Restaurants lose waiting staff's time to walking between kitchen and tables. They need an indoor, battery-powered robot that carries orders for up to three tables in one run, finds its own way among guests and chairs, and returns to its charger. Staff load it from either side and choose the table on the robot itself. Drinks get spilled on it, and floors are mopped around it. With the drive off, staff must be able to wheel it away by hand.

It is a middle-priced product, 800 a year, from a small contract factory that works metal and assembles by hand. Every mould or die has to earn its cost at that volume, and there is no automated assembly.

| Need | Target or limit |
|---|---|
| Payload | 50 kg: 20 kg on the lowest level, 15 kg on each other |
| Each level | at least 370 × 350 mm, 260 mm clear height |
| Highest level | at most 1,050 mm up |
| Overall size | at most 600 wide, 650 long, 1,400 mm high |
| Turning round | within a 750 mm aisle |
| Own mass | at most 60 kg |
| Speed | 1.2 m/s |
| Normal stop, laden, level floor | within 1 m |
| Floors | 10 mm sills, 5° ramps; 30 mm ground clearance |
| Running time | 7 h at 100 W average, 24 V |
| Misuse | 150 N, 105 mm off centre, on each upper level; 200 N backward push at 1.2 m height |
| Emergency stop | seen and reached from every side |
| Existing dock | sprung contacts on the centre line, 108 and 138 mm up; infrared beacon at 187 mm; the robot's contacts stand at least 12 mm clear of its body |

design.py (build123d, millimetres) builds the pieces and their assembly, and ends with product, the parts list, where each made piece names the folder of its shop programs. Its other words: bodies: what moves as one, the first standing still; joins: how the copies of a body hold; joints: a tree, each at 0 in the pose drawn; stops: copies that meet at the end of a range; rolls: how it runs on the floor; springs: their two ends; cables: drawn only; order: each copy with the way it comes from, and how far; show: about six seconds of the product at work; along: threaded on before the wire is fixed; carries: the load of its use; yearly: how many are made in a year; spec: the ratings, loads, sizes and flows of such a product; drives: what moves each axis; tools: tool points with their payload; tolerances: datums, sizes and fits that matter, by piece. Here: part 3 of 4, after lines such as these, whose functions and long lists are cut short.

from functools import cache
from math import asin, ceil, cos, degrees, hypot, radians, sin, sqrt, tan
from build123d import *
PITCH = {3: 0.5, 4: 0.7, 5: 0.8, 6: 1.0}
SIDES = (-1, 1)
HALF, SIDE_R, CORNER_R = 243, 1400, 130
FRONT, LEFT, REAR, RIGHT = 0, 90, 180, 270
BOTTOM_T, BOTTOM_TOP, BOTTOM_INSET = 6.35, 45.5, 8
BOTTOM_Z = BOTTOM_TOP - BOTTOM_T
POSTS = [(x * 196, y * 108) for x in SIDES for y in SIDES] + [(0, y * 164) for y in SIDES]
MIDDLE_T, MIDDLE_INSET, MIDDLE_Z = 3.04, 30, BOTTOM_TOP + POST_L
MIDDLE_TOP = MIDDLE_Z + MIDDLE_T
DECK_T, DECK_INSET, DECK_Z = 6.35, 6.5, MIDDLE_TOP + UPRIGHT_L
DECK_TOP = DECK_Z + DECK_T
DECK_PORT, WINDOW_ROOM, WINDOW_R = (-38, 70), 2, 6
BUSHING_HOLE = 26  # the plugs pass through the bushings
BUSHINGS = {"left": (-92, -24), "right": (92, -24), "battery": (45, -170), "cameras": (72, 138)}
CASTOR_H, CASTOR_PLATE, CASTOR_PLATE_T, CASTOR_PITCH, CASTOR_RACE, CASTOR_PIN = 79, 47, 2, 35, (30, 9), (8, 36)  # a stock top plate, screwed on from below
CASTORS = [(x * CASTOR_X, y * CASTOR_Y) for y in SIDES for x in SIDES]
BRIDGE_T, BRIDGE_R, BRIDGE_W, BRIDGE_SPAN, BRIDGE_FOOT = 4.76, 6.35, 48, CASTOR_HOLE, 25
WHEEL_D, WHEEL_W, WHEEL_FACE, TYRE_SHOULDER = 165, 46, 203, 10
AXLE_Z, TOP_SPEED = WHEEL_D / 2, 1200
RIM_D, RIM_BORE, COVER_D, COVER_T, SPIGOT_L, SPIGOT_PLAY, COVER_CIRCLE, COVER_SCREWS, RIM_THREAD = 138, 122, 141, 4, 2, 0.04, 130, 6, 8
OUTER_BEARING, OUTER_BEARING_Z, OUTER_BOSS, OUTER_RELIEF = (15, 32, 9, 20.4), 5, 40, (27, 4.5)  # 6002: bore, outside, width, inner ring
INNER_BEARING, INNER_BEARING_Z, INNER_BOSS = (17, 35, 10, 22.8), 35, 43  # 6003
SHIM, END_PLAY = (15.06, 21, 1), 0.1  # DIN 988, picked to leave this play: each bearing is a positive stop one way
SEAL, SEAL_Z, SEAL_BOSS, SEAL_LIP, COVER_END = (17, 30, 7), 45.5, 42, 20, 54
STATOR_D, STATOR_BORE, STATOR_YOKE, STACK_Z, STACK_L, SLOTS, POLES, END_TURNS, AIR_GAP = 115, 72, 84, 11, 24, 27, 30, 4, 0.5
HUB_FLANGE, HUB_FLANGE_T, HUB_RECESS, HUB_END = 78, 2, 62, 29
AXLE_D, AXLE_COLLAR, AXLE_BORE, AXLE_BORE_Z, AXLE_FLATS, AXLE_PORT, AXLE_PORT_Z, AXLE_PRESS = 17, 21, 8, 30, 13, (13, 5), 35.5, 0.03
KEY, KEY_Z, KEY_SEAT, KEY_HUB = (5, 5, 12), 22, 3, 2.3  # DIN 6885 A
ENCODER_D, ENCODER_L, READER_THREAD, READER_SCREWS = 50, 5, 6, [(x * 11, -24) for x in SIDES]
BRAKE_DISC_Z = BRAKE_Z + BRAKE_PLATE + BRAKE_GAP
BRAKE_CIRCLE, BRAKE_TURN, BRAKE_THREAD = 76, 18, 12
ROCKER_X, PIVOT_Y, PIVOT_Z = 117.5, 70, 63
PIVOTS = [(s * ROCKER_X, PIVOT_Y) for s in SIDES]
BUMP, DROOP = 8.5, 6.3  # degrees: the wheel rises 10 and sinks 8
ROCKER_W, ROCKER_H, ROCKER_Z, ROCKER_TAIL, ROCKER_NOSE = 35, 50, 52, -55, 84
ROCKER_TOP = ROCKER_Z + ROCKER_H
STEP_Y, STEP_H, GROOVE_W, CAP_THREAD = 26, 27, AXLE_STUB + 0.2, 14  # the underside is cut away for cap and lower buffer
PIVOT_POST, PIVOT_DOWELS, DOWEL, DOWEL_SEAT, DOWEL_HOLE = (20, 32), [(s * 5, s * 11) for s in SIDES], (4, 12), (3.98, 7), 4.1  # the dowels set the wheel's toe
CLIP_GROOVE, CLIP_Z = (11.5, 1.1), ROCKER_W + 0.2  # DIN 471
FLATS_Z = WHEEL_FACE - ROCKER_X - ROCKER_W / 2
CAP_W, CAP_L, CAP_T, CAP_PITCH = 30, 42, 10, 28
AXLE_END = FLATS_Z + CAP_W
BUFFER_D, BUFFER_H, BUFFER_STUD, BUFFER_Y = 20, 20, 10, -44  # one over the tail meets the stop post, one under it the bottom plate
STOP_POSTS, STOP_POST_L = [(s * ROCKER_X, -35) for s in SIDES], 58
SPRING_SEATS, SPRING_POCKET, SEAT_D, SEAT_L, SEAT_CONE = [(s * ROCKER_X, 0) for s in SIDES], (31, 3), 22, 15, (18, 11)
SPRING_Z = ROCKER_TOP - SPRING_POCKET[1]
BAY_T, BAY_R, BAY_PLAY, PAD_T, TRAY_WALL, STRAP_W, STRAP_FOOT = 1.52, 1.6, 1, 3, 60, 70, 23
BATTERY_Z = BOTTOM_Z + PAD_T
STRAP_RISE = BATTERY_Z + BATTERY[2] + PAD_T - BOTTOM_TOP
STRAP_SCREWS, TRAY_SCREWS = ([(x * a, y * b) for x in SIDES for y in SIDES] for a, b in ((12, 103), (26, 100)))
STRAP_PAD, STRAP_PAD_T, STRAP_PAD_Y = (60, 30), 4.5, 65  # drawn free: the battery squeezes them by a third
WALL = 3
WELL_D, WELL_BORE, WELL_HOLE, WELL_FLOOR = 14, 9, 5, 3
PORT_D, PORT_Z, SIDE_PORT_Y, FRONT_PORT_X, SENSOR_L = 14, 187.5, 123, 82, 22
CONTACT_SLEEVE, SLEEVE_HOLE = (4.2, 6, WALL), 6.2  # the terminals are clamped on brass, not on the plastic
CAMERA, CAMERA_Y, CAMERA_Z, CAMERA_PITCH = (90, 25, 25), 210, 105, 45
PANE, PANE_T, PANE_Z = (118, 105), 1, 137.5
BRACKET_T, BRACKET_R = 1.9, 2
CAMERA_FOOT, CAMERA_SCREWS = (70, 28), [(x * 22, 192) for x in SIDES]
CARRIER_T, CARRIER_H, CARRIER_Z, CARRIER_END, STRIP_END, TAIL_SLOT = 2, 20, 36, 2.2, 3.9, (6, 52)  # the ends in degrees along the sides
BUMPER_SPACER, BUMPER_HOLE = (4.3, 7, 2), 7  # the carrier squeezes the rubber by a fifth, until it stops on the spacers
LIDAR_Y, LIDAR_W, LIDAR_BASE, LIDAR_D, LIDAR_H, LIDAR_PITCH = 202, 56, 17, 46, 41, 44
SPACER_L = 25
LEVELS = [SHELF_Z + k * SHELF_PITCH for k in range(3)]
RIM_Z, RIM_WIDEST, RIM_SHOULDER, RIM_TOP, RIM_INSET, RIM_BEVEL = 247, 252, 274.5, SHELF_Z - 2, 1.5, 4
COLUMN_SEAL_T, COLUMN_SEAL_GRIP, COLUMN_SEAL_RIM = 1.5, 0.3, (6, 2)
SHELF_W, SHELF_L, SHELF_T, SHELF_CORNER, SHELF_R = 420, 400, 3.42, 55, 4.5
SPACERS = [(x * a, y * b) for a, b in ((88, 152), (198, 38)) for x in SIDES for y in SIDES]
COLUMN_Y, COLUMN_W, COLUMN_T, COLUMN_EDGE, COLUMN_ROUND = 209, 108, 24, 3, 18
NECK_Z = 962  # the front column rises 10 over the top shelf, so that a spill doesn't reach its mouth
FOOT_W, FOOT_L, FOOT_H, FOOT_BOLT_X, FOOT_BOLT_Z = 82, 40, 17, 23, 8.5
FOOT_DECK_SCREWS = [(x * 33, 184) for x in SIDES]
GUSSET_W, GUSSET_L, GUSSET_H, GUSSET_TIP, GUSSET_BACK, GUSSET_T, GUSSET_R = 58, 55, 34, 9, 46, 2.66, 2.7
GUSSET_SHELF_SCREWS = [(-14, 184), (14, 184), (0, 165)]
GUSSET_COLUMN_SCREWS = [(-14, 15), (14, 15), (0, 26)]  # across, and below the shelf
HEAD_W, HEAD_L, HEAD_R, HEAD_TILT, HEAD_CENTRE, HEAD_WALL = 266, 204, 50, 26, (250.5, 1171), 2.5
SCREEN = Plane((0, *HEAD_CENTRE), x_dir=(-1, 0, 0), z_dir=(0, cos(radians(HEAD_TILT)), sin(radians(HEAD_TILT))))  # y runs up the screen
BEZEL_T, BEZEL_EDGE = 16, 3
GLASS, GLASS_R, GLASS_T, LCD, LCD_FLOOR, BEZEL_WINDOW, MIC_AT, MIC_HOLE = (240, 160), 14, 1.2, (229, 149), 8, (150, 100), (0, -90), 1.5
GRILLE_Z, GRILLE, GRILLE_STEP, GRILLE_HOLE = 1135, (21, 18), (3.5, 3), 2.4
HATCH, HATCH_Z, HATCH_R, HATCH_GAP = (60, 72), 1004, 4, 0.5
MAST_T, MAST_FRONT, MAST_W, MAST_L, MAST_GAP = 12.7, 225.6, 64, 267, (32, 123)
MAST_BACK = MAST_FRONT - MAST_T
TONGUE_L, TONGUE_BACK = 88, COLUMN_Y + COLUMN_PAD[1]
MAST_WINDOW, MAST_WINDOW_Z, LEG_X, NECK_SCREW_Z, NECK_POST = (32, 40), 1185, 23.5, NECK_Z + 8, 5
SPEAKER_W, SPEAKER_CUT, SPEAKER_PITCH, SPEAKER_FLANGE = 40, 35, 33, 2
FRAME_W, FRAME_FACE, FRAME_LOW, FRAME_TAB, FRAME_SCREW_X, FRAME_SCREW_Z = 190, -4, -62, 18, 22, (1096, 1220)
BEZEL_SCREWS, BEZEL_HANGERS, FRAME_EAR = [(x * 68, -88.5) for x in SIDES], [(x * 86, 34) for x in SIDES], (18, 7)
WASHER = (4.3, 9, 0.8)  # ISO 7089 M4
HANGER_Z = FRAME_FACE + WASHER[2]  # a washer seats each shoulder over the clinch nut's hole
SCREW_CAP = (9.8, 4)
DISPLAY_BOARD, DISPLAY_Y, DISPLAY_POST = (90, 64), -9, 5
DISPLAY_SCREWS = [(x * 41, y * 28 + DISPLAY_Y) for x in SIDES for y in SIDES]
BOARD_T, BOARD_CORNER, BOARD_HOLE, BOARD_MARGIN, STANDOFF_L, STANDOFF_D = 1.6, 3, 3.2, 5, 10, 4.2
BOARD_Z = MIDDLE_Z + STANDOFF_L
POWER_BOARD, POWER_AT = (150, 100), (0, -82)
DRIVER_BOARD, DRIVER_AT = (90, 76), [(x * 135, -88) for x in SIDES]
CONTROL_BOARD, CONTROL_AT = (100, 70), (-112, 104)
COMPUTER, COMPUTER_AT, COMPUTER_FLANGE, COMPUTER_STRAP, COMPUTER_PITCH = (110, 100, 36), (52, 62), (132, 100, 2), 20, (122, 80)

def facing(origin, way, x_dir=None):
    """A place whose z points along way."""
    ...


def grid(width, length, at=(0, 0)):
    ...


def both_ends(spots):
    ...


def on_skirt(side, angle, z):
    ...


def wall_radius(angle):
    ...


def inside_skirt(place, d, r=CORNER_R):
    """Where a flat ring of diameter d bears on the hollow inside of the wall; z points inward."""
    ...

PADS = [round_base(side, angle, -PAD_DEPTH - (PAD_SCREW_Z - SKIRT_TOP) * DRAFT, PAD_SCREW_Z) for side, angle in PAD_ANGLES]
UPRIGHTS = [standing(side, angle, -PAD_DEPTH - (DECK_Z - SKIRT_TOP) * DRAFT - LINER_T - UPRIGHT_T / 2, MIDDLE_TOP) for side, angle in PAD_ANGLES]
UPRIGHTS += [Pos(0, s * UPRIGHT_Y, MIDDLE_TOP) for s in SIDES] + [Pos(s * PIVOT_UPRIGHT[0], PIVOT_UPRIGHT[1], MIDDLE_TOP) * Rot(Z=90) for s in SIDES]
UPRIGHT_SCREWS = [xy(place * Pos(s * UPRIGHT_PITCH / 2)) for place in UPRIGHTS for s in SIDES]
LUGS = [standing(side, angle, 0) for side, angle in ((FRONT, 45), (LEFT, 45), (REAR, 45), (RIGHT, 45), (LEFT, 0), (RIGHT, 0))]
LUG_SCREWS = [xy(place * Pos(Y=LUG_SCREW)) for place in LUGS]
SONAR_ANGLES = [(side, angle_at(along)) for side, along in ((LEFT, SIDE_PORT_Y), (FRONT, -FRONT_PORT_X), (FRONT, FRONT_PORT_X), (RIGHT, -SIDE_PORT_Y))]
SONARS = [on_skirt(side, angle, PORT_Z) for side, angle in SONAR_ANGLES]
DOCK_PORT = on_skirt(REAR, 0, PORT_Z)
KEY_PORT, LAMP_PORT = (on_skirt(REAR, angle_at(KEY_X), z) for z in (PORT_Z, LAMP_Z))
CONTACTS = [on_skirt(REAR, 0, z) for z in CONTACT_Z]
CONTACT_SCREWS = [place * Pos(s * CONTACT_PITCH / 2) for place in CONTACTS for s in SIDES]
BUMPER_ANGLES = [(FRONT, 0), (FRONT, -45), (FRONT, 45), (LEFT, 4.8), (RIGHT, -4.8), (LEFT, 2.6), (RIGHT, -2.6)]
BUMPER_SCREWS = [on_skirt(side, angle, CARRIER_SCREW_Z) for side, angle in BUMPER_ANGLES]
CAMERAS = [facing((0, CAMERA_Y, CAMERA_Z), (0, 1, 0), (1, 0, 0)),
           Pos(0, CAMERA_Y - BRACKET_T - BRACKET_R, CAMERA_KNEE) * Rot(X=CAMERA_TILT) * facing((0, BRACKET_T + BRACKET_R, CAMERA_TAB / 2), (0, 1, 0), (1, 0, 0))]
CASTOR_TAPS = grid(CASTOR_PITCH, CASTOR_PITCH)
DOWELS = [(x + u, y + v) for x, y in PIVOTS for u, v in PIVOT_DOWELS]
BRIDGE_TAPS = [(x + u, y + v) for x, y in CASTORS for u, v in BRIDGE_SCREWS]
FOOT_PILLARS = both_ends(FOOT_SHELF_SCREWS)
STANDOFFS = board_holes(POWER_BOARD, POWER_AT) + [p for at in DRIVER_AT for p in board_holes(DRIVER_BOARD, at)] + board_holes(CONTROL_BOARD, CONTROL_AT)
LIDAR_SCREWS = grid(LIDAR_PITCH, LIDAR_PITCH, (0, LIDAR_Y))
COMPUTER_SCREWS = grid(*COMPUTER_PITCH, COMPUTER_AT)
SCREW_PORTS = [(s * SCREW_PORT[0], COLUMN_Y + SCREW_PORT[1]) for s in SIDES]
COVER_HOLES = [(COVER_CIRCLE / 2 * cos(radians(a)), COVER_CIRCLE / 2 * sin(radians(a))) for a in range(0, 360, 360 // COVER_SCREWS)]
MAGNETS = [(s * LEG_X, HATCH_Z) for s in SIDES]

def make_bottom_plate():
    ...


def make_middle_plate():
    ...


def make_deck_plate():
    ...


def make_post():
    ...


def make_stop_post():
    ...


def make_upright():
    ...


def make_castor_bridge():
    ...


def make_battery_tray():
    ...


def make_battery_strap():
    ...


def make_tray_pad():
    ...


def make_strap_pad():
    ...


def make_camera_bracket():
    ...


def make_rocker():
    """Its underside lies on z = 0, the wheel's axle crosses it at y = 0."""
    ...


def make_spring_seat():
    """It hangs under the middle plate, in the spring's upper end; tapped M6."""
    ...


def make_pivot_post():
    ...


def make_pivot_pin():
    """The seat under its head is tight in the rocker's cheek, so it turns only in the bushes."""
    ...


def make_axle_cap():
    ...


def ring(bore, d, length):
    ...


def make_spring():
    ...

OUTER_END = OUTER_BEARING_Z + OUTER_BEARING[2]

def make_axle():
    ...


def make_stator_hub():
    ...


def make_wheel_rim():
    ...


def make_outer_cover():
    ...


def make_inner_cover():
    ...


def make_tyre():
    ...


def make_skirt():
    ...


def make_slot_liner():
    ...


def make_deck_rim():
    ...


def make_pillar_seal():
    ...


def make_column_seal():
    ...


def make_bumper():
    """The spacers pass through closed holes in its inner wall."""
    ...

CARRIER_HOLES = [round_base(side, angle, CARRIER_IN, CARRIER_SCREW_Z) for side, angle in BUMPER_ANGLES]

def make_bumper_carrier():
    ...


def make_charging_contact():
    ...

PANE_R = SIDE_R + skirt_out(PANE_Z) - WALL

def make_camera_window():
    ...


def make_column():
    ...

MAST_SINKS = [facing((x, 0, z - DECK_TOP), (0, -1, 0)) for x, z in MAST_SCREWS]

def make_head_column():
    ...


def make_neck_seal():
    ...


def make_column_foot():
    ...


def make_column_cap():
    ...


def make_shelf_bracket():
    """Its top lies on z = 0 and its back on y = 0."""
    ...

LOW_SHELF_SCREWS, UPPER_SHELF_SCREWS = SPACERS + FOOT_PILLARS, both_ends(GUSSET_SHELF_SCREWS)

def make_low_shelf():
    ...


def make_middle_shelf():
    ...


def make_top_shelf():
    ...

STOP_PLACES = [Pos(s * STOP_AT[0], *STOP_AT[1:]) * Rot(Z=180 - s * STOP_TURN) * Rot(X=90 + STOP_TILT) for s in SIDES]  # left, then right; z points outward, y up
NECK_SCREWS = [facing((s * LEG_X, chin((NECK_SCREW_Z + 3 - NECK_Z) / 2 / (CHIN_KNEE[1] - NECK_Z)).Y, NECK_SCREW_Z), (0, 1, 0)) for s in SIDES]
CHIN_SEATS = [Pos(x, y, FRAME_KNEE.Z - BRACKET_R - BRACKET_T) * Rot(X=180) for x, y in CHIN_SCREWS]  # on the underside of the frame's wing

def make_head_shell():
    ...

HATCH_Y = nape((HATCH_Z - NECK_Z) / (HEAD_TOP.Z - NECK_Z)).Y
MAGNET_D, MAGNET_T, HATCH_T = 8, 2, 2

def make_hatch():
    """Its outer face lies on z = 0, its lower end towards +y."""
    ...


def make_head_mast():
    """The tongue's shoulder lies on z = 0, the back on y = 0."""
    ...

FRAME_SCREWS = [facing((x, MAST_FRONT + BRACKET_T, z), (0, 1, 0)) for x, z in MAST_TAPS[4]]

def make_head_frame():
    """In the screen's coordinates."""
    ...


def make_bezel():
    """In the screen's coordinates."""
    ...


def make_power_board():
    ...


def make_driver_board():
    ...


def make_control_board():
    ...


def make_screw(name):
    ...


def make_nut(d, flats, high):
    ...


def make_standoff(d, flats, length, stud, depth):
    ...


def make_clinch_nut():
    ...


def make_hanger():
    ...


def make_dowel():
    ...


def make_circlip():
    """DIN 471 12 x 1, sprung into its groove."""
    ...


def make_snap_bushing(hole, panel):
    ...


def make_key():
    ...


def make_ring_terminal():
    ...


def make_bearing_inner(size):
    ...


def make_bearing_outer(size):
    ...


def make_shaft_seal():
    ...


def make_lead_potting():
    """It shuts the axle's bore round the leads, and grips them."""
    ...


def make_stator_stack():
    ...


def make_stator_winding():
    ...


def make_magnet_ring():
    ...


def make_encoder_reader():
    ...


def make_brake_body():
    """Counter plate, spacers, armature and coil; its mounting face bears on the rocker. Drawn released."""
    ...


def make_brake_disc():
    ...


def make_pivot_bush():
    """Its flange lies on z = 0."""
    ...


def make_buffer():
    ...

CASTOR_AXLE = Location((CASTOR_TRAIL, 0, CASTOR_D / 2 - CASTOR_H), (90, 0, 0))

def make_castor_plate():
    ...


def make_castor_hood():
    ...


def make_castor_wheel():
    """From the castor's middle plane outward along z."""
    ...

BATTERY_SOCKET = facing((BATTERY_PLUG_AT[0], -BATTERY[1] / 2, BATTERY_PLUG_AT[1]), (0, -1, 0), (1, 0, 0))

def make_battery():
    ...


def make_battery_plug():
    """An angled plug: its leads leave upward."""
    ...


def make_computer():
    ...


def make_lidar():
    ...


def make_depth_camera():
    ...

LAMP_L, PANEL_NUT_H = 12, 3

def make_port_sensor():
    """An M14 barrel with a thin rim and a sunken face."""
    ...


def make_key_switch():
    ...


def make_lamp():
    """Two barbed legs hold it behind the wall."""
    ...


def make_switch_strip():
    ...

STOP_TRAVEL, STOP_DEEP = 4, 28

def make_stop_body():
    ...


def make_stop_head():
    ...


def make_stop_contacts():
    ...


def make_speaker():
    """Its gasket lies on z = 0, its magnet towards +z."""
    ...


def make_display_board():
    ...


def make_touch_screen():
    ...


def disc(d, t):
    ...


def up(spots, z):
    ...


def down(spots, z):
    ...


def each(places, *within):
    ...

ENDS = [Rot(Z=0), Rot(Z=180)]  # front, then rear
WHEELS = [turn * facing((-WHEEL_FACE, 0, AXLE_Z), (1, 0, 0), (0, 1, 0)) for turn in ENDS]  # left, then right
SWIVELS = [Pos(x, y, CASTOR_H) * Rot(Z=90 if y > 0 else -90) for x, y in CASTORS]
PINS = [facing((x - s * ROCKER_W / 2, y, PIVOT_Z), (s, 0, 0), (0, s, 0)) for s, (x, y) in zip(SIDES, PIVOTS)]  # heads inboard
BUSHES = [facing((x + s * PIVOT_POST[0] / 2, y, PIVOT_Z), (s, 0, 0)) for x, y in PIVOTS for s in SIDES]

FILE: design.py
BUFFERS = [place for x, _ in PIVOTS for place in up([(x, BUFFER_Y)], ROCKER_TOP) + down([(x, BUFFER_Y)], ROCKER_Z + STEP_H)]
BRAKES = [place * Rot(Z=s * BRAKE_TURN) for s, place in zip(SIDES, WHEELS)]
BATTERY_PLUG_PLACE = Pos(Z=BATTERY_Z) * BATTERY_SOCKET
BRACKETS = [turn * Pos(0, COLUMN_Y, level) for level in LEVELS[1:] for turn in ENDS]
PANE_PLACE = on_skirt(FRONT, 0, PANE_Z) * Pos(Z=-WALL - 0.05 - PANE_R) * Rot(Y=-degrees(PANE[0] / PANE_R) / 2) * Pos(Z=PANE_R)
HATCH_PLACE = facing((0, HATCH_Y, HATCH_Z), (0, 1, 0), (1, 0, 0))
SENSOR_NUT, KEY_NUT = (PORT_D, 17, PANEL_NUT_H), (16, 19, PANEL_NUT_H)
TERMINAL_T = WASHER[2]
CONTACT_SEATS = [inside_skirt(place, 9, SIDE_R) for place in CONTACT_SCREWS]
TERMINALS = [place * Rot(Z=180) for place in CONTACT_SEATS[::3]]
MIC, DISPLAY_Z = (6, 2.7), FRAME_FACE - BRACKET_T + DISPLAY_POST
MIC_PLACE = SCREEN.location * Pos(*MIC_AT, BEZEL_T - HEAD_WALL - MIC[1])
SPEAKER_PLACE = facing((0, MAST_FRONT, GRILLE_Z), (0, 1, 0), (1, 0, 0))
HEAD = [SCREEN.location]

# Screws: the standard, and where each head bears.
SCREWS = {
    "Floor screw": ("ISO7380 M6x16", down(POSTS + PIVOTS, BOTTOM_Z)),
    "Post screw": ("ISO7380 M6x16", up(POSTS + PIVOTS, MIDDLE_TOP)),
    "Stop post screw": ("ISO7380 M6x16", up(STOP_POSTS + SPRING_SEATS, MIDDLE_TOP)),
    "Bridge screw": ("ISO7380 M5x10", up(BRIDGE_TAPS, BOTTOM_TOP + BRIDGE_T)),
    "Castor screw": ("ISO7380 M4x10", each(SWIVELS, *down(CASTOR_TAPS, -CASTOR_PLATE_T))),
    "Strap screw": ("ISO7380 M4x6", up(STRAP_SCREWS, BOTTOM_TOP + BAY_T)),
    "Tray screw": ("ISO7380 M4x6", down(TRAY_SCREWS, BOTTOM_Z - BAY_T)),
    "Camera bracket screw": ("ISO7380 M5x8", up(CAMERA_SCREWS, BOTTOM_TOP + BRACKET_T)),
    "Camera screw": ("ISO7380 M3x6", each(CAMERAS, *down(grid(CAMERA_PITCH, 0)[::2], -BRACKET_T))),
    "Upright screw": ("ISO7380 M5x16", down(UPRIGHT_SCREWS, MIDDLE_Z)),
    "Deck screw": ("ISO7380 M5x16", up(UPRIGHT_SCREWS, DECK_TOP)),
    "Outer cover screw": ("ISO10642 M4x10", each(WHEELS, *down(COVER_HOLES, 0))),
    "Inner cover screw": ("ISO10642 M4x10", each(WHEELS, *up(COVER_HOLES, WHEEL_W))),
    "Encoder screw": ("ISO7380 M3x6", each(WHEELS, *up(READER_SCREWS, HUB_END + BOARD_T))),
    "Axle cap screw": ("ISO4762 M6x25", down(grid(2 * ROCKER_X, CAP_PITCH), AXLE_Z - AXLE_FLATS / 2 - CAP_T)),
    "Brake screw": ("ISO4762 M4x45", each(BRAKES, *up(grid(BRAKE_CIRCLE, 0)[::2], FLATS_Z + ROCKER_W))),
    "Board screw": ("ISO7380 M3x6", up(STANDOFFS, BOARD_Z + BOARD_T)),
    "Computer screw": ("ISO7380 M3x6", up(COMPUTER_SCREWS, MIDDLE_TOP + COMPUTER_FLANGE[2])),
    "Lidar screw": ("ISO7380 M3x20", up(LIDAR_SCREWS, MIDDLE_TOP + LIDAR_BASE)),
    "Skirt screw": ("ISO7380 M4x10", down(LUG_SCREWS, MIDDLE_Z - WALL)),
    "Contact screw": ("ISO7380 M4x12", each(CONTACT_SEATS, Pos(Z=TERMINAL_T))),
    "Bumper screw": ("ISO7380 M4x10", [inside_skirt(place, 7.6, wall_radius(angle)) for place, (_, angle) in zip(BUMPER_SCREWS, BUMPER_ANGLES)]),
    "Liner screw": ("ISO7380 M4x8", each(PADS, Pos(Z=0.02))),
    "Column screw": ("ISO10642 M6x20", down(both_ends(SCREW_PORTS), DECK_Z)),
    "Foot screw": ("ISO10642 M6x20", down(both_ends(FOOT_DECK_SCREWS), DECK_Z)),
    "Foot bolt": ("ISO4762 M5x45", each(ENDS, *(facing((s * FOOT_BOLT_X, COLUMN_Y - FOOT_L, DECK_TOP + FOOT_BOLT_Z), (0, -1, 0)) for s in SIDES))),
    "Low shelf screw": ("ISO10642 M4x8", up(LOW_SHELF_SCREWS, LEVELS[0] + SHELF_T)),
    "Middle shelf screw": ("ISO10642 M4x10", up(UPPER_SHELF_SCREWS, LEVELS[1] + SHELF_T)),
    "Top shelf screw": ("ISO10642 M4x10", up(UPPER_SHELF_SCREWS, LEVELS[2] + SHELF_T)),
    "Bracket screw": ("ISO7380 M5x8", each(BRACKETS, *(facing((x, -GUSSET_T, -below), (0, -1, 0)) for x, below in GUSSET_COLUMN_SCREWS))),
    "Mast screw": ("ISO10642 M5x16", each([Pos(0, COLUMN_Y, DECK_TOP)], *MAST_SINKS)),
    "Speaker screw": ("ISO7380 M3x6", each([SPEAKER_PLACE], *up(grid(SPEAKER_PITCH, SPEAKER_PITCH), SPEAKER_FLANGE))),
    "Strike screw": ("ISO10642 M4x10", [facing((x, MAST_BACK, z), (0, -1, 0)) for x, z in MAGNETS]),
    "Neck screw": ("ISO7380 M3x6", NECK_SCREWS),
    "Frame screw": ("ISO7380 M4x8", FRAME_SCREWS),
    "Chin screw": ("ISO7380 M4x8", each(CHIN_SEATS, Pos(Z=WELL_FLOOR))),
    "Display screw": ("ISO7380 M3x6", each(HEAD, *up(DISPLAY_SCREWS, DISPLAY_Z + BOARD_T))),
    "Bezel screw": ("ISO7380 M4x8", each(HEAD, *up(BEZEL_SCREWS, FRAME_FACE + WELL_FLOOR))),
}


def screws(name):
    size, places = SCREWS[name]
    return [place * make_screw(size) for place in places]


if __name__ == "__main__":
    post_, pivot_post, upright, bridge = make_post(), make_pivot_post(), make_upright(), make_castor_bridge()

    castor_plate, hood, castor_wheel, camera = make_castor_plate(), make_castor_hood(), make_castor_wheel(), make_depth_camera()
    axle, key, hub, stack, winding, reader = make_axle(), make_key(), make_stator_hub(), make_stator_stack(), make_stator_winding(), make_encoder_reader()
    wheel_rim, magnets, tyre, outer_cover, inner_cover = make_wheel_rim(), make_magnet_ring(), make_tyre(), make_outer_cover(), make_inner_cover()
    outer_race, outer_ring = make_bearing_inner(OUTER_BEARING), make_bearing_outer(OUTER_BEARING)
    inner_race, inner_ring = make_bearing_inner(INNER_BEARING), make_bearing_outer(INNER_BEARING)
    shim, seal, encoder_ring = ring(*SHIM), make_shaft_seal(), ring(INNER_BOSS + 0.1, ENCODER_D, ENCODER_L)
    rocker, axle_cap, bush, pin, circlip = make_rocker(), make_axle_cap(), make_pivot_bush(), make_pivot_pin(), make_circlip()
    dowel, spring, buffer, stop_post = make_dowel(), make_spring(), make_buffer(), make_stop_post()
    foot_pillar, pillar_seal, column_seal = make_standoff(4, 7, SPACER_L - FOOT_H, 8, 6.5), make_pillar_seal(), make_column_seal()
    hanger, screw_cap, spring_seat, brake, brake_disc = make_hanger(), disc(*SCREW_CAP), make_spring_seat(), make_brake_body(), make_brake_disc()
    standoff, driver_board, bushing = ring(3, STANDOFF_D, STANDOFF_L), make_driver_board(), make_snap_bushing(BUSHING_HOLE, MIDDLE_T)
    sensor, sensor_nut, contact, terminal, washer = make_port_sensor(), make_nut(*SENSOR_NUT), make_charging_contact(), make_ring_terminal(), ring(*WASHER)
    foot, spacer, bracket, clinch_nut = make_column_foot(), make_standoff(4, 7, SPACER_L, 8, 9), make_shelf_bracket(), make_clinch_nut()
    neck_post, magnet, display_post = make_standoff(3, 5.5, NECK_POST, 6, 4), disc(MAGNET_D, MAGNET_T), ring(3, STANDOFF_D, DISPLAY_POST)
    strap_pad, sleeve, bumper_spacer, potting = make_strap_pad(), ring(*CONTACT_SLEEVE), ring(*BUMPER_SPACER), make_lead_potting()
    stop_body, stop_button, stop_contacts, stop_nut = make_stop_body(), make_stop_head(), make_stop_contacts(), ring(16, 20, 4)
    assembly = Compound(children=[
        Pos(Z=BOTTOM_Z) * make_bottom_plate(),  # Bottom plate-1
        *[place * post_ for place in up(POSTS, BOTTOM_TOP)],  # Post
        *[place * pivot_post for place in up(PIVOTS, BOTTOM_TOP)],  # Pivot post
        *[place * dowel for place in down(DOWELS, BOTTOM_TOP + DOWEL_SEAT[1])],  # Post dowel
        Pos(Z=MIDDLE_Z) * make_middle_plate(),  # Middle plate-1
        *[place * upright for place in UPRIGHTS],  # Upright
        Pos(Z=DECK_Z) * make_deck_plate(),  # Deck plate-1
        *[place * bridge for place in up(CASTORS, BOTTOM_TOP)],  # Castor bridge
        *[place * castor_plate for place in SWIVELS],  # Castor plate
        *[place * hood for place in SWIVELS],  # Castor hood
        *[place * castor_wheel for place in each(SWIVELS, CASTOR_AXLE, CASTOR_AXLE * Rot(X=180))],  # Castor wheel
        Pos(Z=BOTTOM_Z - BAY_T) * make_battery_tray(),  # Battery tray-1
        Pos(Z=BOTTOM_Z) * make_tray_pad(),  # Tray pad-1
        Pos(Z=BATTERY_Z) * make_battery(),  # Battery-1
        BATTERY_PLUG_PLACE * make_battery_plug(),  # Battery plug-1
        *[Pos(0, s * STRAP_PAD_Y, BOTTOM_TOP + STRAP_RISE - STRAP_PAD_T) * strap_pad for s in SIDES],  # Strap pad
        Pos(Z=BOTTOM_TOP) * make_battery_strap(),  # Battery strap-1
        Pos(Z=BOTTOM_TOP) * make_camera_bracket(),  # Camera bracket-1
        *[place * camera for place in CAMERAS],  # Depth camera
        *[place * axle for place in WHEELS],  # Axle
        *[place * key for place in each(WHEELS, facing((0, AXLE_D / 2 - KEY_SEAT, KEY_Z), (0, 1, 0), (0, 0, 1)))],  # Axle key
        *[place * potting for place in each(WHEELS, Pos(Z=AXLE_END))],  # Lead potting
        *[place * hub for place in WHEELS],  # Stator hub
        *[place * stack for place in each(WHEELS, Pos(Z=STACK_Z))],  # Motor stator
        *[place * winding for place in each(WHEELS, Pos(Z=STACK_Z))],  # Motor winding
        *[place * magnets for place in each(WHEELS, Pos(Z=STACK_Z))],  # Motor rotor
        *[place * reader for place in each(WHEELS, Pos(Z=HUB_END))],  # Encoder reader
        *[place * encoder_ring for place in each(WHEELS, Pos(Z=INNER_BEARING_Z))],  # Encoder ring
        *[place * wheel_rim for place in each(WHEELS, Pos(Z=COVER_T))],  # Wheel rim
        *[place * tyre for place in WHEELS],  # Tyre
        *[place * outer_cover for place in WHEELS],  # Outer hub cover
        *[place * inner_cover for place in WHEELS],  # Inner hub cover
        *[place * outer_race for place in each(WHEELS, Pos(Z=OUTER_BEARING_Z))],  # Outer bearing inner ring
        *[place * outer_ring for place in each(WHEELS, Pos(Z=OUTER_BEARING_Z))],  # Outer bearing outer ring
        *[place * inner_race for place in each(WHEELS, Pos(Z=INNER_BEARING_Z))],  # Inner bearing inner ring
        *[place * inner_ring for place in each(WHEELS, Pos(Z=INNER_BEARING_Z))],  # Inner bearing outer ring
        *[place * shim for place in each(WHEELS, Pos(Z=OUTER_END))],  # Shim ring
        *[place * seal for place in each(WHEELS, Pos(Z=SEAL_Z))],  # Shaft seal
        *[place * brake for place in BRAKES],  # Brake body
        *[place * brake_disc for place in each(WHEELS, Pos(Z=BRAKE_DISC_Z))],  # Brake disc
        *[Pos(x, 0, ROCKER_Z) * rocker for x, _ in PIVOTS],  # Rocker
        *[Pos(x, 0, AXLE_Z - AXLE_FLATS / 2) * axle_cap for x, _ in PIVOTS],  # Axle cap
        *[place * bush for place in BUSHES],  # Pivot bush
        *[place * pin for place in PINS],  # Pivot pin
        *[place * circlip for place in each(PINS, Pos(Z=CLIP_Z))],  # Pivot circlip
        *[place * spring for place in up(SPRING_SEATS, SPRING_Z)],  # Suspension spring
        *[place * spring_seat for place in down(SPRING_SEATS, MIDDLE_Z)],  # Spring seat
        *[place * buffer for place in BUFFERS],  # Rubber buffer
        *[place * stop_post for place in up(STOP_POSTS, MIDDLE_Z - STOP_POST_L)],  # Stop post
        *[place * clinch_nut for place in up(LUG_SCREWS, MIDDLE_TOP)],  # Skirt clinch nut
        *[place * standoff for place in up(STANDOFFS, MIDDLE_Z)],  # Board standoff
        Pos(*POWER_AT, BOARD_Z) * make_power_board(),  # Power board-1
        *[place * driver_board for place in up(DRIVER_AT, BOARD_Z)],  # Motor driver board
        Pos(*CONTROL_AT, BOARD_Z) * make_control_board(),  # Control board-1
        Pos(*COMPUTER_AT, MIDDLE_TOP) * make_computer(),  # Navigation computer-1
        Pos(0, LIDAR_Y, MIDDLE_TOP) * make_lidar(),  # Lidar-1
        *[place * bushing for place in up(BUSHINGS.values(), MIDDLE_TOP)],  # Cable bushing
        Pos(*DECK_PORT, DECK_TOP) * make_snap_bushing(BUSHING_HOLE, DECK_T),  # Deck cable bushing-1
        Pos() * make_skirt(),  # Skirt-1
        PANE_PLACE * make_camera_window(),  # Camera window-1
        *[place * sensor for place in SONARS],  # Ultrasonic sensor
        DOCK_PORT * sensor,  # Dock sensor-1
        *[inside_skirt(place, 19.6, wall_radius(angle)) * sensor_nut for place, (_, angle) in zip(SONARS, SONAR_ANGLES)],  # Ultrasonic sensor nut
        inside_skirt(DOCK_PORT, 19.6, SIDE_R) * sensor_nut,  # Dock sensor nut-1
        KEY_PORT * make_key_switch(),  # Key switch-1
        inside_skirt(KEY_PORT, 22) * make_nut(*KEY_NUT),  # Key switch nut-1
        LAMP_PORT * make_lamp(),  # Power lamp-1
        *[place * contact for place in CONTACTS],  # Charging contact
        *[place * sleeve for place in each(CONTACT_SCREWS, Pos(Z=-WALL))],  # Contact sleeve
        *[place * terminal for place in TERMINALS],  # Ring terminal
        *[place * washer for place in CONTACT_SEATS[1:3]],  # Contact washer
        Pos() * make_bumper(),  # Bumper-1
        Pos() * make_bumper_carrier(),  # Bumper carrier-1
        *[place * clinch_nut for place in each(CARRIER_HOLES, Pos(Z=CARRIER_T))],  # Carrier clinch nut
        *[place * bumper_spacer for place in each(CARRIER_HOLES, Pos(Z=-BUMPER_SPACER[2] - 0.05))],  # Bumper spacer
        Pos() * make_switch_strip(),  # Bumper switch strip-1
        Pos() * make_slot_liner(),  # Slot liner-1
        Pos() * make_deck_rim(),  # Deck rim-1
        *[place * pillar_seal for place in up(LOW_SHELF_SCREWS, RIM_TOP)],  # Pillar seal
        *[place * column_seal for place in each(ENDS, Pos(0, COLUMN_Y, RIM_TOP - WALL - COLUMN_SEAL_T))],  # Column seal
        ENDS[1] * Pos(0, COLUMN_Y, DECK_TOP) * make_column(),  # Column-1
        Pos(0, COLUMN_Y, DECK_TOP) * make_head_column(),  # Head column-1
        Pos(0, COLUMN_Y, NECK_Z) * make_neck_seal(),  # Neck seal-1
        *[place * foot for place in each(ENDS, Pos(0, COLUMN_Y, DECK_TOP))],  # Column foot
        *[place * foot_pillar for place in up(FOOT_PILLARS, DECK_TOP + FOOT_H)],  # Foot pillar
        ENDS[1] * Pos(0, COLUMN_Y, LEVELS[2]) * make_column_cap(),  # Column cap-1
        *[place * spacer for place in up(SPACERS, DECK_TOP)],  # Shelf spacer
        *[place * bracket for place in BRACKETS],  # Shelf bracket
        *[place * clinch_nut for place in each(BRACKETS, *down([(x, y - COLUMN_Y) for x, y in GUSSET_SHELF_SCREWS], -GUSSET_T))],  # Bracket clinch nut
        Pos(Z=LEVELS[0]) * make_low_shelf(),  # Low shelf-1
        Pos(Z=LEVELS[1]) * make_middle_shelf(),  # Middle shelf-1
        Pos(Z=LEVELS[2]) * make_top_shelf(),  # Top shelf-1
        Pos(0, MAST_BACK, NECK_Z) * make_head_mast(),  # Head mast-1
        *[facing((s * LEG_X, MAST_FRONT, NECK_SCREW_Z), (0, 1, 0), (1, 0, 0)) * neck_post for s in SIDES],  # Neck post
        SPEAKER_PLACE * make_speaker(),  # Speaker-1
        Pos() * make_head_shell(),  # Head shell-1
        HATCH_PLACE * make_hatch(),  # Neck hatch-1
        *[facing((x, MAST_BACK - MAGNET_T, z), (0, 1, 0)) * magnet for x, z in MAGNETS],  # Hatch magnet
        *[place * stop_body for place in STOP_PLACES],  # Emergency stop body
        *[place * stop_button for place in STOP_PLACES],  # Emergency stop button
        *[place * stop_contacts for place in STOP_PLACES],  # Emergency stop contacts
        *[place * stop_nut for place in each(STOP_PLACES, Pos(Z=-HEAD_WALL - 4))],  # Emergency stop nut
        SCREEN.location * make_head_frame(),  # Head frame-1
        *[place * clinch_nut for place in each(HEAD, *down(BEZEL_SCREWS + BEZEL_HANGERS, FRAME_FACE - BRACKET_T))],  # Frame clinch nut
        *[place * clinch_nut for place in each(CHIN_SEATS, *down([(0, 0)], -BRACKET_T))],  # Wing clinch nut
        *[place * washer for place in each(HEAD, *up(BEZEL_HANGERS, FRAME_FACE))],  # Hanger washer
        *[place * hanger for place in each(HEAD, *up(BEZEL_HANGERS, HANGER_Z))],  # Bezel hanger
        *[place * screw_cap for place in each(HEAD, *up(BEZEL_SCREWS, BEZEL_T - SCREW_CAP[1]))],  # Screw cap
        *[place * display_post for place in each(HEAD, *up(DISPLAY_SCREWS, FRAME_FACE - BRACKET_T))],  # Display standoff
        SCREEN.location * Pos(0, DISPLAY_Y, DISPLAY_Z) * make_display_board(),  # Display computer-1
        SCREEN.location * make_bezel(),  # Bezel-1
        MIC_PLACE * disc(*MIC),  # Microphone-1
        SCREEN.location * make_touch_screen(),  # Touch screen-1
        *screws("Floor screw"),  # Floor screw
        *screws("Post screw"),  # Post screw
        *screws("Stop post screw"),  # Stop post screw
        *screws("Bridge screw"),  # Bridge screw
        *screws("Castor screw"),  # Castor screw
        *screws("Strap screw"),  # Strap screw
        *screws("Tray screw"),  # Tray screw
        *screws("Camera bracket screw"),  # Camera bracket screw
        *screws("Camera screw"),  # Camera screw
        *screws("Upright screw"),  # Upright screw
        *screws("Deck screw"),  # Deck screw
        *screws("Outer cover screw"),  # Outer cover screw
        *screws("Inner cover screw"),  # Inner cover screw
        *screws("Encoder screw"),  # Encoder screw
        *screws("Axle cap screw"),  # Axle cap screw
        *screws("Brake screw"),  # Brake screw
        *screws("Board screw"),  # Board screw
        *screws("Computer screw"),  # Computer screw
        *screws("Lidar screw"),  # Lidar screw
        *screws("Skirt screw"),  # Skirt screw
        *screws("Contact screw"),  # Contact screw
        *screws("Bumper screw"),  # Bumper screw
        *screws("Liner screw"),  # Liner screw
        *screws("Column screw"),  # Column screw
        *screws("Foot screw"),  # Foot screw
        *screws("Foot bolt"),  # Foot bolt
        *screws("Low shelf screw"),  # Low shelf screw
        *screws("Middle shelf screw"),  # Middle shelf screw
        *screws("Top shelf screw"),  # Top shelf screw
        *screws("Bracket screw"),  # Bracket screw
        *screws("Mast screw"),  # Mast screw
        *screws("Speaker screw"),  # Speaker screw
        *screws("Strike screw"),  # Strike screw
        *screws("Neck screw"),  # Neck screw
        *screws("Frame screw"),  # Frame screw
        *screws("Chin screw"),  # Chin screw
        *screws("Display screw"),  # Display screw
        *screws("Bezel screw"),  # Bezel screw
    ])


# ================================================================ product
def copies(name, last=None, first=1):
    return [f"{name}-{n}" for n in range(first, (last or len(SCREWS[name][1])) + 1)]


def half(name, side):
    """The screws of the left (0) or right (1) wheel, or of the front (0) or rear (1) column."""
    count = len(SCREWS[name][1]) // 2
    return copies(name, (side + 1) * count, side * count + 1)


def of(n, *names):
    return [f"{name}-{n}" for name in names]


def made(name, material, finish):
    return name, {"folder": name.lower().replace(" ", "_"), "material": material, "finish": finish}


def bought(name, material, finish, grams, *threads, **more):
    return {"bought": name, "material": material, "finish": finish, "grams": grams, **({"threads": list(threads)} if threads else {}), **more}


def thread(male, d, start, end, at=(0, 0), pitch=None):
    return {"male": male, "d": d, "pitch": pitch or PITCH[d], "from": [*at, start], "to": [*at, end]}


def spot(place):
    return list(place.position)


def way(place, sign=1):
    return list(place.z_axis.direction * sign)


def put(names, direction, travel):
    return {"put": [names] if isinstance(names, str) else names, "from": list(direction), "travel": travel}


def fasten(name, which=None, travel=50):
    """Screws go in along their own axes; those that point the same way make one step."""
    steps = {}
    for copy in which or copies(name):
        place = SCREWS[name][1][int(copy.split("-")[-1]) - 1]
        steps.setdefault(tuple(round(v, 6) for v in way(place)), []).append(copy)
    return [put(group, direction, travel) for direction, group in steps.items()]


def group(name, *steps):
    return {"group": name, "steps": list(steps)}


def first(*names):
    return {"put": list(names)}


UP, DOWN, AHEAD, BEHIND = (0, 0, 1), (0, 0, -1), (0, 1, 0), (0, -1, 0)
SIDE_NAMES, CASTOR_NAMES = ("left", "right"), ("rear left", "rear right", "front left", "front right")
STEEL, ALLOY, SHEET_ALLOY = "mild steel S235", "aluminium 6061-T6", "aluminium 5052-H32"
WHITE, BLACK = "#f2f3f5 plastic", "#2b2c2e paint"
MOTOR = "frameless outer-rotor hub motor set 115 x 24, 27 slots, 30 poles, 24 V 150 W, 6.5 N m, 18 N m peak, 200 rpm"
ENCODER = "magnetic ring encoder 43 x 50, 4096 counts, with commutation tracks"
CASTOR = "hooded twin-wheel swivel castor, 60 mm soft treads, top plate 47 x 47, 50 kg"
BRAKE = "slim spring-applied brake 84 x 20.5 for a square hub, 5 N m, released by 24 V 14 W"
STOP = "latching emergency stop button, 21 high, for a 16.2 mm hole, 30 mm mushroom, 2 NC contacts 30 V 3 A"
SONAR, DOCK, KEY_SWITCH = "ultrasonic range sensor M14 x 1, 5 V", "infrared docking receiver M14 x 1, 5 V", "key switch 16 mm, two poles, push-off-on, 30 V 3 A"

PIECES = dict([
    made("Bottom plate", STEEL, BLACK), made("Middle plate", STEEL, "zinc steel"), made("Deck plate", ALLOY, BLACK),
    made("Post", ALLOY, "aluminium"), made("Stop post", ALLOY, "aluminium"), made("Upright", ALLOY, "aluminium"),
    made("Castor bridge", STEEL, BLACK), made("Battery tray", "galvanised steel DX51D", "zinc steel"), made("Battery strap", "galvanised steel DX51D", "zinc steel"),
    made("Tray pad", "foam", "black foam"), made("Strap pad", "foam", "black foam"), made("Camera bracket", "galvanised steel DX51D", "zinc steel"),
    made("Rocker", ALLOY, "aluminium"), made("Pivot post", ALLOY, "aluminium"), made("Pivot pin", "stainless steel 303", "ground steel"),
    made("Axle cap", STEEL, "zinc steel"), made("Suspension spring", "spring steel", "bright steel"),
    made("Axle", "steel C45", "bright steel"), made("Stator hub", ALLOY, "aluminium"), made("Wheel rim", STEEL, "blackened steel"), made("Tyre", "rubber NR", "black rubber"),
    made("Outer hub cover", ALLOY, BLACK), made("Inner hub cover", ALLOY, BLACK),
    made("Power board", "FR4", "green"), made("Motor driver board", "FR4", "green"), made("Control board", "FR4", "green"),
    made("Skirt", "ABS", WHITE), made("Slot liner", "ABS", "#111214 plastic"), made("Deck rim", "ABS", WHITE), made("Camera window", "PC", "clear"),
    made("Pillar seal", "foam", "black foam"), made("Column seal", "rubber EPDM", "#d9dadd rubber"),
    made("Bumper", "rubber EPDM", "#a9aaae rubber"), made("Bumper carrier", STEEL, "zinc steel"), made("Charging contact", "brass C360", "nickel"),
    made("Column", "aluminium 6063-T6", "#f2f3f5 paint"), made("Column foot", ALLOY, "aluminium"), made("Column cap", "ABS", WHITE), made("Shelf bracket", STEEL, BLACK),
    made("Low shelf", SHEET_ALLOY, BLACK), made("Middle shelf", SHEET_ALLOY, BLACK), made("Top shelf", SHEET_ALLOY, BLACK),
    made("Head mast", ALLOY, "aluminium"), made("Head frame", "galvanised steel DX51D", "zinc steel"),
    made("Head shell", "PC-ABS", WHITE), made("Bezel", "PC-ABS", WHITE), made("Neck hatch", "PC-ABS", WHITE),
    made("Head column", "aluminium 6063-T6", "#f2f3f5 paint"), made("Neck seal", "foam", "#e4e5e8 foam"), made("Spring seat", ALLOY, "aluminium")])
PIECES |= {name: {"bought": size} for name, (size, _) in SCREWS.items()}
for name in ("Lidar screw", "Liner screw", "Low shelf screw", "Middle shelf screw", "Top shelf screw", "Bracket screw", "Outer cover screw", "Inner cover screw"):
    PIECES[name]["finish"] = "blackened steel"
PIECES |= {
    "Castor plate": bought(CASTOR, "zinc steel", "zinc steel", 64),
    "Castor hood": bought(CASTOR, "pa6", "black plastic", 40), "Castor wheel": bought(CASTOR, "pa6", "black plastic", 28),
    "Pivot bush": bought("flanged composite bush 12 x 14 x 9, flange 20", "mild steel strip with sintered bronze and PTFE lining", "tin-plated steel", 4),
    "Pivot circlip": bought("shaft circlip DIN 471 12 x 1, groove 11.5 x 1.1", "spring steel", "blackened spring steel", 0.5, flexible=True),
    "Post dowel": {"bought": "ISO2338 4x12"},
    "Rubber buffer": bought("rubber stop buffer 20 x 20, stud M6 x 10", "rubber", "black rubber", 12, thread(True, 6, 0, -BUFFER_STUD)),
    "Axle key": bought("parallel key DIN6885 A 5 x 5 x 12, steel C45", "steel C45", "bright steel", 2.1),
    "Lead potting": bought("neutral silicone potting compound", "silicone", "black rubber", 0.3),
    "Motor stator": bought(MOTOR, "laminated silicon steel", "steel", 710), "Motor winding": bought(MOTOR, "copper", "copper", 400),
    "Motor rotor": bought(MOTOR, "neodymium magnets", "nickel", 190),
    "Brake body": bought(BRAKE, "steel", "zinc steel", 450, *(thread(False, 4, FLATS_Z, FLATS_Z - BRAKE_THREAD, (s * BRAKE_CIRCLE / 2, 0)) for s in SIDES)),
    "Brake disc": bought(BRAKE, "bakelite", "dark grey plastic", 14),
    "Encoder reader": bought(ENCODER, "FR4", "green", 3), "Encoder ring": bought(ENCODER, "bonded ferrite", "dark grey plastic", 9),
    "Outer bearing inner ring": {"bought": "BEARING 6002"}, "Outer bearing outer ring": {"bought": "BEARING 6002"},
    "Inner bearing inner ring": {"bought": "BEARING 6003"}, "Inner bearing outer ring": {"bought": "BEARING 6003"},
    "Shim ring": bought("shim ring 15 x 21 x 1, steel, DIN 988", "steel strip, cold rolled", "steel", 1.3),
    "Shaft seal": bought("rotary shaft seal 17 x 30 x 7, type A, nbr", "rubber", "black rubber", 7.4),
    "Battery": bought("LiFePO4 battery pack 24 V 30 Ah, with protection board (BMS), thermistor, 40 A fuse and charge counter on CAN", "lithium cells", "#2f6fc0 plastic", 6400),
    "Battery plug": bought("keyed angled plug XT90(2+2), two 45 A and two data contacts", "pa6", "yellow plastic", 12),
    "Navigation computer": bought("fanless navigation computer 12 V 25 W with Wi-Fi, Bluetooth and 4G", "aluminium", "dark grey paint", 520),
    "Lidar": bought("2D lidar scanner 5 V 2 W, 905 nm, 25 m", "PC", "black plastic", 110),
    "Depth camera": bought("stereo depth camera 90 x 25 x 25, USB 5 V 2 W", "aluminium", "dark grey paint", 72, *(thread(False, 3, 0, 5, (s * CAMERA_PITCH / 2, 0)) for s in SIDES)),
    "Board standoff": {"bought": "STANDOFF M3x10"}, "Display standoff": {"bought": "STANDOFF M3x5"},
    "Bracket clinch nut": {"bought": "CLINCH M4"}, "Frame clinch nut": {"bought": "CLINCH M4"}, "Carrier clinch nut": {"bought": "CLINCH M4"}, "Skirt clinch nut": {"bought": "CLINCH M4"},
    "Wing clinch nut": {"bought": "CLINCH M4"},
    "Bezel hanger": bought("slotted shoulder screw DIN 923 M4 x 3", "steel", "zinc steel", 2.1, thread(True, 4, -0.5, -6)),
    "Screw cap": bought("silicone blanking plug for a 9.5 mm hole", "silicone", "#f2f3f5 rubber", 0.35),
    "Cable bushing": bought("nylon snap bushing for a 26 mm hole, 3.2 mm panel", "pa6", "black plastic", 1.3),
    "Deck cable bushing": bought("nylon snap bushing for a 26 mm hole, 6.4 mm panel", "pa6", "black plastic", 1.6),
    "Ultrasonic sensor": bought(SONAR, "ABS", "#b9bbbf plastic", 8, thread(True, PORT_D, -0.5, -SENSOR_L, pitch=1)),
    "Ultrasonic sensor nut": bought(SONAR, "ABS", "black plastic", 1, thread(False, PORT_D, 0, PANEL_NUT_H, pitch=1)),
    "Dock sensor": bought(DOCK, "PC", "#8d8f94 plastic", 8, thread(True, PORT_D, -0.5, -SENSOR_L, pitch=1)),
    "Dock sensor nut": bought(DOCK, "ABS", "black plastic", 1, thread(False, PORT_D, 0, PANEL_NUT_H, pitch=1)),
    "Key switch": bought(KEY_SWITCH, "zinc", "chrome", 24, thread(True, 16, -0.5, -SENSOR_L, pitch=1)),
    "Key switch nut": bought(KEY_SWITCH, "brass", "nickel", 3, thread(False, 16, 0, PANEL_NUT_H, pitch=1)),
    "Power lamp": bought("snap-in LED indicator 5 mm, 24 V 10 mA, with leads", "PC", "dark grey plastic", 1),
    "Ring terminal": bought("insulated ring terminal for M4, 2.5 mm2", "copper", "tin", 1), "Contact washer": {"bought": "ISO7089 M4"}, "Hanger washer": {"bought": "ISO7089 M4"},
    "Contact sleeve": bought("brass round spacer M4 x 3, plain, outside 6", "brass", "nickel", 0.4),
    "Bumper spacer": bought("aluminium round spacer M4 x 2, plain, outside 7", "aluminium", "aluminium", 0.2),
    "Bumper switch strip": bought("pressure-sensitive switch strip 7 x 6.5, 24 V 10 mA, 8.2 k end resistor", "rubber", "black rubber", 45),
    "Shelf spacer": bought("brass hexagon pillar M4 x 25, male-female", "brass", "nickel", 9, thread(True, 4, 0, -8), thread(False, 4, SPACER_L, SPACER_L - 9)),
    "Foot pillar": bought("brass hexagon pillar M4 x 8, male-female", "brass", "nickel", 3, thread(True, 4, 0, -8), thread(False, 4, SPACER_L - FOOT_H, SPACER_L - FOOT_H - 6.5)),
    "Neck post": bought("brass hexagon pillar M3 x 5, male-female", "brass", "nickel", 1.2, thread(True, 3, 0, -6), thread(False, 3, NECK_POST, NECK_POST - 4)),
    "Hatch magnet": {"bought": "MAGNET 8x2"},
    "Speaker": bought("loudspeaker 40 x 40 x 20 with four-hole frame, 4 ohm, 3 W", "steel", "black plastic", 45),
    "Microphone": bought("electret microphone 6 x 2.7 with leads", "aluminium", "aluminium", 0.3),
    "Display computer": bought("Android display board 12 V 6 W with LVDS, touch input and audio amplifier", "FR4", "green", 55),
    "Touch screen": bought("10.1 inch touch screen 1280 x 800 with cover glass 240 x 160, 4 W", "glass", "#0b0c10 plastic", 330),
    "Emergency stop body": bought(STOP, "pa6", "black plastic", 5, thread(True, 16, -9.5, -0.5, pitch=1)), "Emergency stop button": bought(STOP, "pa6", "red plastic", 6),
    "Emergency stop nut": bought(STOP, "pa6", "grey plastic", 1.5, thread(False, 16, 0, 4, pitch=1)), "Emergency stop contacts": bought(STOP, "pa6", "grey plastic", 5),
}


def castor_screws(k):
    return copies("Castor screw", 4 * k, 4 * k - 3)


def fit_castor(k):
    """From below; the castor is swung half round for the two screws over its wheels."""
    return [put(of(k, "Castor plate", "Castor hood") + copies("Castor wheel", 2 * k, 2 * k - 1), DOWN, 40), *fasten("Castor screw", castor_screws(k)[:2], 90),
            *({"put": [screw], "path": [[0, 0, -10.5], list(SWIVELS[k - 1].y_axis.direction * 34 * s)]} for screw, s in zip(castor_screws(k)[2:], SIDES))]


BODIES, JOINTS, JOINS, STOPS, SPRINGS, DRIVES, MODULES = {"chassis": []}, [], [], [], [], [], []
for side, (name, place) in enumerate(zip(SIDE_NAMES, WHEELS)):
    n, pair, inward, outward = side + 1, (2 * side + 1, 2 * side + 2), way(place), way(place, -1)
    carrier, wheel = f"{name} rocker", f"{name} wheel"
    bushes, dowels, buffers = ([f"{piece}-{k}" for k in pair] for piece in ("Pivot bush", "Post dowel", "Rubber buffer"))
    BODIES[carrier] = of(n, "Rocker", "Pivot pin", "Pivot circlip", "Axle cap", "Axle", "Axle key", "Lead potting", "Stator hub", "Motor stator", "Motor winding", "Encoder reader",
                         "Outer bearing inner ring", "Inner bearing inner ring", "Shim ring", "Brake body") + buffers + half("Axle cap screw", side) + half("Encoder screw", side) + half("Brake screw", side)
    BODIES[wheel] = of(n, "Wheel rim", "Tyre", "Motor rotor", "Outer hub cover", "Inner hub cover", "Encoder ring", "Outer bearing outer ring", "Inner bearing outer ring",
                       "Shaft seal", "Brake disc") + half("Outer cover screw", side) + half("Inner cover screw", side)
    JOINTS += [{"name": f"{name} suspension", "type": "hinge", "on": "chassis", "moves": carrier, "at": [*PIVOTS[side], PIVOT_Z], "axis": [1, 0, 0], "range": [-BUMP, DROOP]},
               {"name": wheel, "type": "hinge", "on": carrier, "moves": wheel, "at": spot(place), "axis": [-1, 0, 0]}]
    STOPS += [{"joint": f"{name} suspension", "at": end, "between": [buffer, stop]} for buffer, stop, end in zip(buffers, (f"Stop post-{n}", "Bottom plate-1"), (-BUMP, DROOP))]
    SPRINGS += [{"copy": f"Suspension spring-{n}", "from": [carrier, [*SPRING_SEATS[side], SPRING_Z]], "to": ["chassis", [*SPRING_SEATS[side], MIDDLE_Z]]}]
    DRIVES += [{"joint": wheel, "by": of(n, "Motor stator", "Motor rotor"), "rated": 6.5, "peak": 18, "speed": ceil(degrees(TOP_SPEED / AXLE_Z)), "brake": True}]
    JOINS += [[*of(n, a, b), how] for a, b, how in (
        ("Stator hub", "Axle", "press"), ("Lead potting", "Axle", "glue"), ("Motor stator", "Stator hub", "glue"), ("Motor rotor", "Wheel rim", "glue"), ("Tyre", "Wheel rim", "glue"),
        ("Encoder ring", "Inner hub cover", "glue"), ("Shaft seal", "Inner hub cover", "press"), ("Inner bearing outer ring", "Inner hub cover", "press"),
        ("Outer bearing outer ring", "Outer hub cover", "press"), ("Pivot pin", "Rocker", "press"))]
    JOINS += [[copy, f"Pivot post-{n}", "press"] for copy in bushes + dowels]
    MODULES += [
        group(f"{name} inner cover", first(f"Inner hub cover-{n}"), put(f"Shaft seal-{n}", outward, 25), put(of(n, "Inner bearing inner ring", "Inner bearing outer ring"), outward, 20),
              put(f"Encoder ring-{n}", outward, 15)),
        group(f"{name} rotor", first(f"Wheel rim-{n}"), put(f"Motor rotor-{n}", outward, 40), put(f"Tyre-{n}", outward, 50)),
        group(f"{name} outer cover", first(f"Outer hub cover-{n}"), put(of(n, "Outer bearing inner ring", "Outer bearing outer ring"), inward, 20)),
        group(f"{name} hub wheel", first(f"Axle-{n}"), put(f"Axle key-{n}", UP, 15), put(f"Stator hub-{n}", outward, 35), put(f"Encoder reader-{n}", inward, 70),
              *fasten("Encoder screw", half("Encoder screw", side), 70), put(of(n, "Motor stator", "Motor winding"), inward, 90), put(f"@{name} inner cover", inward, 60),
              put(f"@{name} rotor", outward, 60), *fasten("Inner cover screw", half("Inner cover screw", side)), put(f"Shim ring-{n}", outward, 25), put(f"@{name} outer cover", outward, 25),
              *fasten("Outer cover screw", half("Outer cover screw", side)), {"put": [f"Lead potting-{n}"], "in_place": "poured"}, put(of(n, "Brake body", "Brake disc"), inward, 55)),
        group(f"{name} pivot post", first(f"Pivot post-{n}"), *(put(bush, way(BUSHES[k - 1]), 15) for bush, k in zip(bushes, pair)), put(dowels, DOWN, 15)),
        group(f"{name} drive", first(f"Rocker-{n}"), put(buffers[0], UP, 20), put(buffers[1], DOWN, 20), put(f"@{name} pivot post", AHEAD, 50), put(f"Pivot pin-{n}", inward, 50),
              put(f"Pivot circlip-{n}", outward, 10), put(f"@{name} hub wheel", outward, 50), *fasten("Brake screw", half("Brake screw", side), 60),
              put(f"Axle cap-{n}", DOWN, 30), *fasten("Axle cap screw", half("Axle cap screw", side)))]

for k, (name, place) in enumerate(zip(CASTOR_NAMES, SWIVELS), 1):
    hood, wheels = f"{name} castor", copies("Castor wheel", 2 * k, 2 * k - 1)
    BODIES[hood] = [f"Castor hood-{k}"]
    MODULES += [group(f"{name} bridge", first(f"Castor bridge-{k}"), *fit_castor(k))]
    JOINTS += [{"name": f"{name} swivel", "type": "hinge", "on": "chassis", "moves": hood, "at": spot(place), "axis": [0, 0, 1]}]
    for letter, wheel in zip("ab", wheels):
        BODIES[f"{hood} wheel {letter}"] = [wheel]
        JOINTS += [{"name": f"{hood} roll {letter}", "type": "hinge", "on": hood, "moves": f"{hood} wheel {letter}", "at": spot(place * CASTOR_AXLE), "axis": [-1, 0, 0]}]
for n, (name, place) in enumerate(zip(SIDE_NAMES, STOP_PLACES), 1):
    BODIES[f"{name} stop button"] = [f"Emergency stop button-{n}"]
    JOINTS += [{"name": f"{name} emergency stop", "type": "slide", "on": "chassis", "moves": f"{name} stop button", "at": spot(place), "axis": way(place, -1), "range": [0, STOP_TRAVEL]}]

JOINS += [[copy, "Middle plate-1", "press"] for copy in copies("Board standoff", len(STANDOFFS)) + copies("Skirt clinch nut", len(LUGS))]
JOINS += [[copy, "Head frame-1", "press"] for copy in copies("Display standoff", 4) + copies("Frame clinch nut", 4) + copies("Wing clinch nut", 2)]
JOINS += [[copy, f"Shelf bracket-{k // 3 + 1}", "press"] for k, copy in enumerate(copies("Bracket clinch nut", 12))]
JOINS += [[copy, "Bumper carrier-1", "press"] for copy in copies("Carrier clinch nut", len(CARRIER_HOLES))]
JOINS += [[copy, "Bezel-1", "press"] for copy in copies("Screw cap", 2)] + [["Battery plug-1", "Battery-1", "press"]]
RIM_SEALS = copies("Pillar seal", len(LOW_SHELF_SCREWS)), copies("Column seal", 2)
JOINS += [[copy, "Deck rim-1", "glue"] for seals in RIM_SEALS for copy in seals] + [[copy, "Battery strap-1", "glue"] for copy in copies("Strap pad", 2)]
JOINS += [join for n in (1, 2) for join in ([f"Hatch magnet-{n}", "Neck hatch-1", "glue"], [*of(n, "Hatch magnet", "Strike screw"), "magnet"])]
JOINS += [[*of(1, a, b), how] for a, b, how in (
    ("Tray pad", "Battery tray", "glue"), ("Camera window", "Skirt", "glue"), ("Power lamp", "Skirt", "snap"),
    ("Bumper switch strip", "Bumper carrier", "glue"), ("Touch screen", "Bezel", "glue"), ("Microphone", "Bezel", "glue"))]
JOINS += [["Column cap-1", "Column-1", "glue"], ["Deck cable bushing-1", "Deck plate-1", "snap"]] + [[copy, "Middle plate-1", "snap"] for copy in copies("Cable bushing", len(BUSHINGS))]

FACING = way(SCREEN.location)
ORDER = [
    *MODULES,
    group("middle plate", first("Middle plate-1"), put(copies("Board standoff", len(STANDOFFS)), DOWN, 20), put(copies("Skirt clinch nut", len(LUGS)) + copies("Cable bushing", len(BUSHINGS)), UP, 15),
          put(copies("Upright", len(UPRIGHTS)), UP, 20), *fasten("Upright screw"), put(copies("Stop post", 2) + copies("Spring seat", 2), DOWN, 20), *fasten("Stop post screw"),
          put("Navigation computer-1", UP, 55), *fasten("Computer screw"), put("Lidar-1", UP, 55), *fasten("Lidar screw")),
    group("camera", first("Camera bracket-1"), *(put(f"Depth camera-{k}", way(place), 20) for k, place in enumerate(CAMERAS, 1)), *fasten("Camera screw")),
    group("strap", first("Battery strap-1"), put(copies("Strap pad", 2), DOWN, 140)),
    group("battery", first("Battery tray-1"), put("Tray pad-1", UP, 70), put("Battery-1", UP, 70)),
    group("bumper", first("Bumper carrier-1"), *(put(f"Carrier clinch nut-{k}", way(place), 10) for k, place in enumerate(CARRIER_HOLES, 1)),
          put("Bumper switch strip-1", AHEAD, 170), put("Bumper-1", UP, 45), *(put(f"Bumper spacer-{k}", way(place, -1), 10) for k, place in enumerate(CARRIER_HOLES, 1))),
    group("skirt", first("Skirt-1"), put("Camera window-1", BEHIND, 20),
          *(step for k, place in enumerate(SONARS, 1) for step in (put(f"Ultrasonic sensor-{k}", way(place), 30), put(f"Ultrasonic sensor nut-{k}", way(place, -1), 25))),
          put("Dock sensor-1", way(DOCK_PORT), 30), put("Dock sensor nut-1", way(DOCK_PORT, -1), 25),
          put("Key switch-1", way(KEY_PORT), 30), put("Key switch nut-1", way(KEY_PORT, -1), 25), put("Power lamp-1", way(LAMP_PORT), 20),
          put(copies("Charging contact", 2), BEHIND, 20), put(copies("Contact sleeve", 4), AHEAD, 20), put(copies("Ring terminal", 2) + copies("Contact washer", 2), AHEAD, 20), *fasten("Contact screw"),
          put("@bumper", AHEAD, 240), *fasten("Bumper screw")),
    group("deck", first("Deck plate-1"), put("Deck cable bushing-1", UP, 20), put(copies("Column foot", 2), UP, 20), *fasten("Foot screw"),
          put(["Head column-1", "Column-1"], UP, 40), *fasten("Column screw"), *fasten("Foot bolt", travel=60)),
    group("rim", first("Deck rim-1"), put(RIM_SEALS[0], UP, 10), put(RIM_SEALS[1], DOWN, 40)),
    *(group(f"bracket {k}", first(f"Shelf bracket-{k}"), put(copies("Bracket clinch nut", 3 * k, 3 * k - 2), DOWN, 40)) for k in (1, 2, 3, 4)),
    group("mast", first("Head mast-1"), put(copies("Neck post", 2), AHEAD, 20), *fasten("Strike screw"), put("Neck seal-1", DOWN, TONGUE_L + 5)),
    group("shell", first("Head shell-1"), *(step for n, place in enumerate(STOP_PLACES, 1) for step in (
          put(of(n, "Emergency stop body", "Emergency stop button"), way(place), 25), put(f"Emergency stop nut-{n}", way(place, -1), 10),
          {"put": [f"Emergency stop contacts-{n}"], "path": [way(place, -4), [0, 0, 170]]}))),
    group("frame", first("Head frame-1"), put(copies("Frame clinch nut", 4) + copies("Display standoff", 4), way(SCREEN.location, -1), 15),
          put(copies("Wing clinch nut", 2), UP, 5), put(copies("Hanger washer", 2), FACING, 15), put(copies("Bezel hanger", 2), FACING, 15)),
    group("bezel", first("Bezel-1"), put("Microphone-1", way(SCREEN.location, -1), 20), put("Touch screen-1", FACING, 20)),
    group("hatch", first("Neck hatch-1"), put(copies("Hatch magnet", 2), AHEAD, 10)),
    first("Bottom plate-1"),
    *(put(f"@{name} bridge", UP, 60) for name in CASTOR_NAMES), *fasten("Bridge screw"), *(put(f"@{name} drive", UP, 60) for name in SIDE_NAMES),
    put(copies("Post", len(POSTS)), UP, 50), *fasten("Floor screw"), put(copies("Suspension spring", 2), UP, 90),
    put("@strap", UP, 160), *fasten("Strap screw"),
    put("@camera", UP, 160), *fasten("Camera bracket screw"),
    put("@middle plate", UP, 70), *fasten("Post screw"), put(["Power board-1", *copies("Motor driver board", 2), "Control board-1"], UP, 50), *fasten("Board screw"),
    put("Slot liner-1", UP, 50), *fasten("Liner screw"),
    put("@deck", UP, 30), *fasten("Deck screw"), put(copies("Shelf spacer", len(SPACERS)) + copies("Foot pillar", len(FOOT_PILLARS)), UP, 50), put("@rim", UP, 720),
    put("Low shelf-1", UP, 700), *fasten("Low shelf screw"),
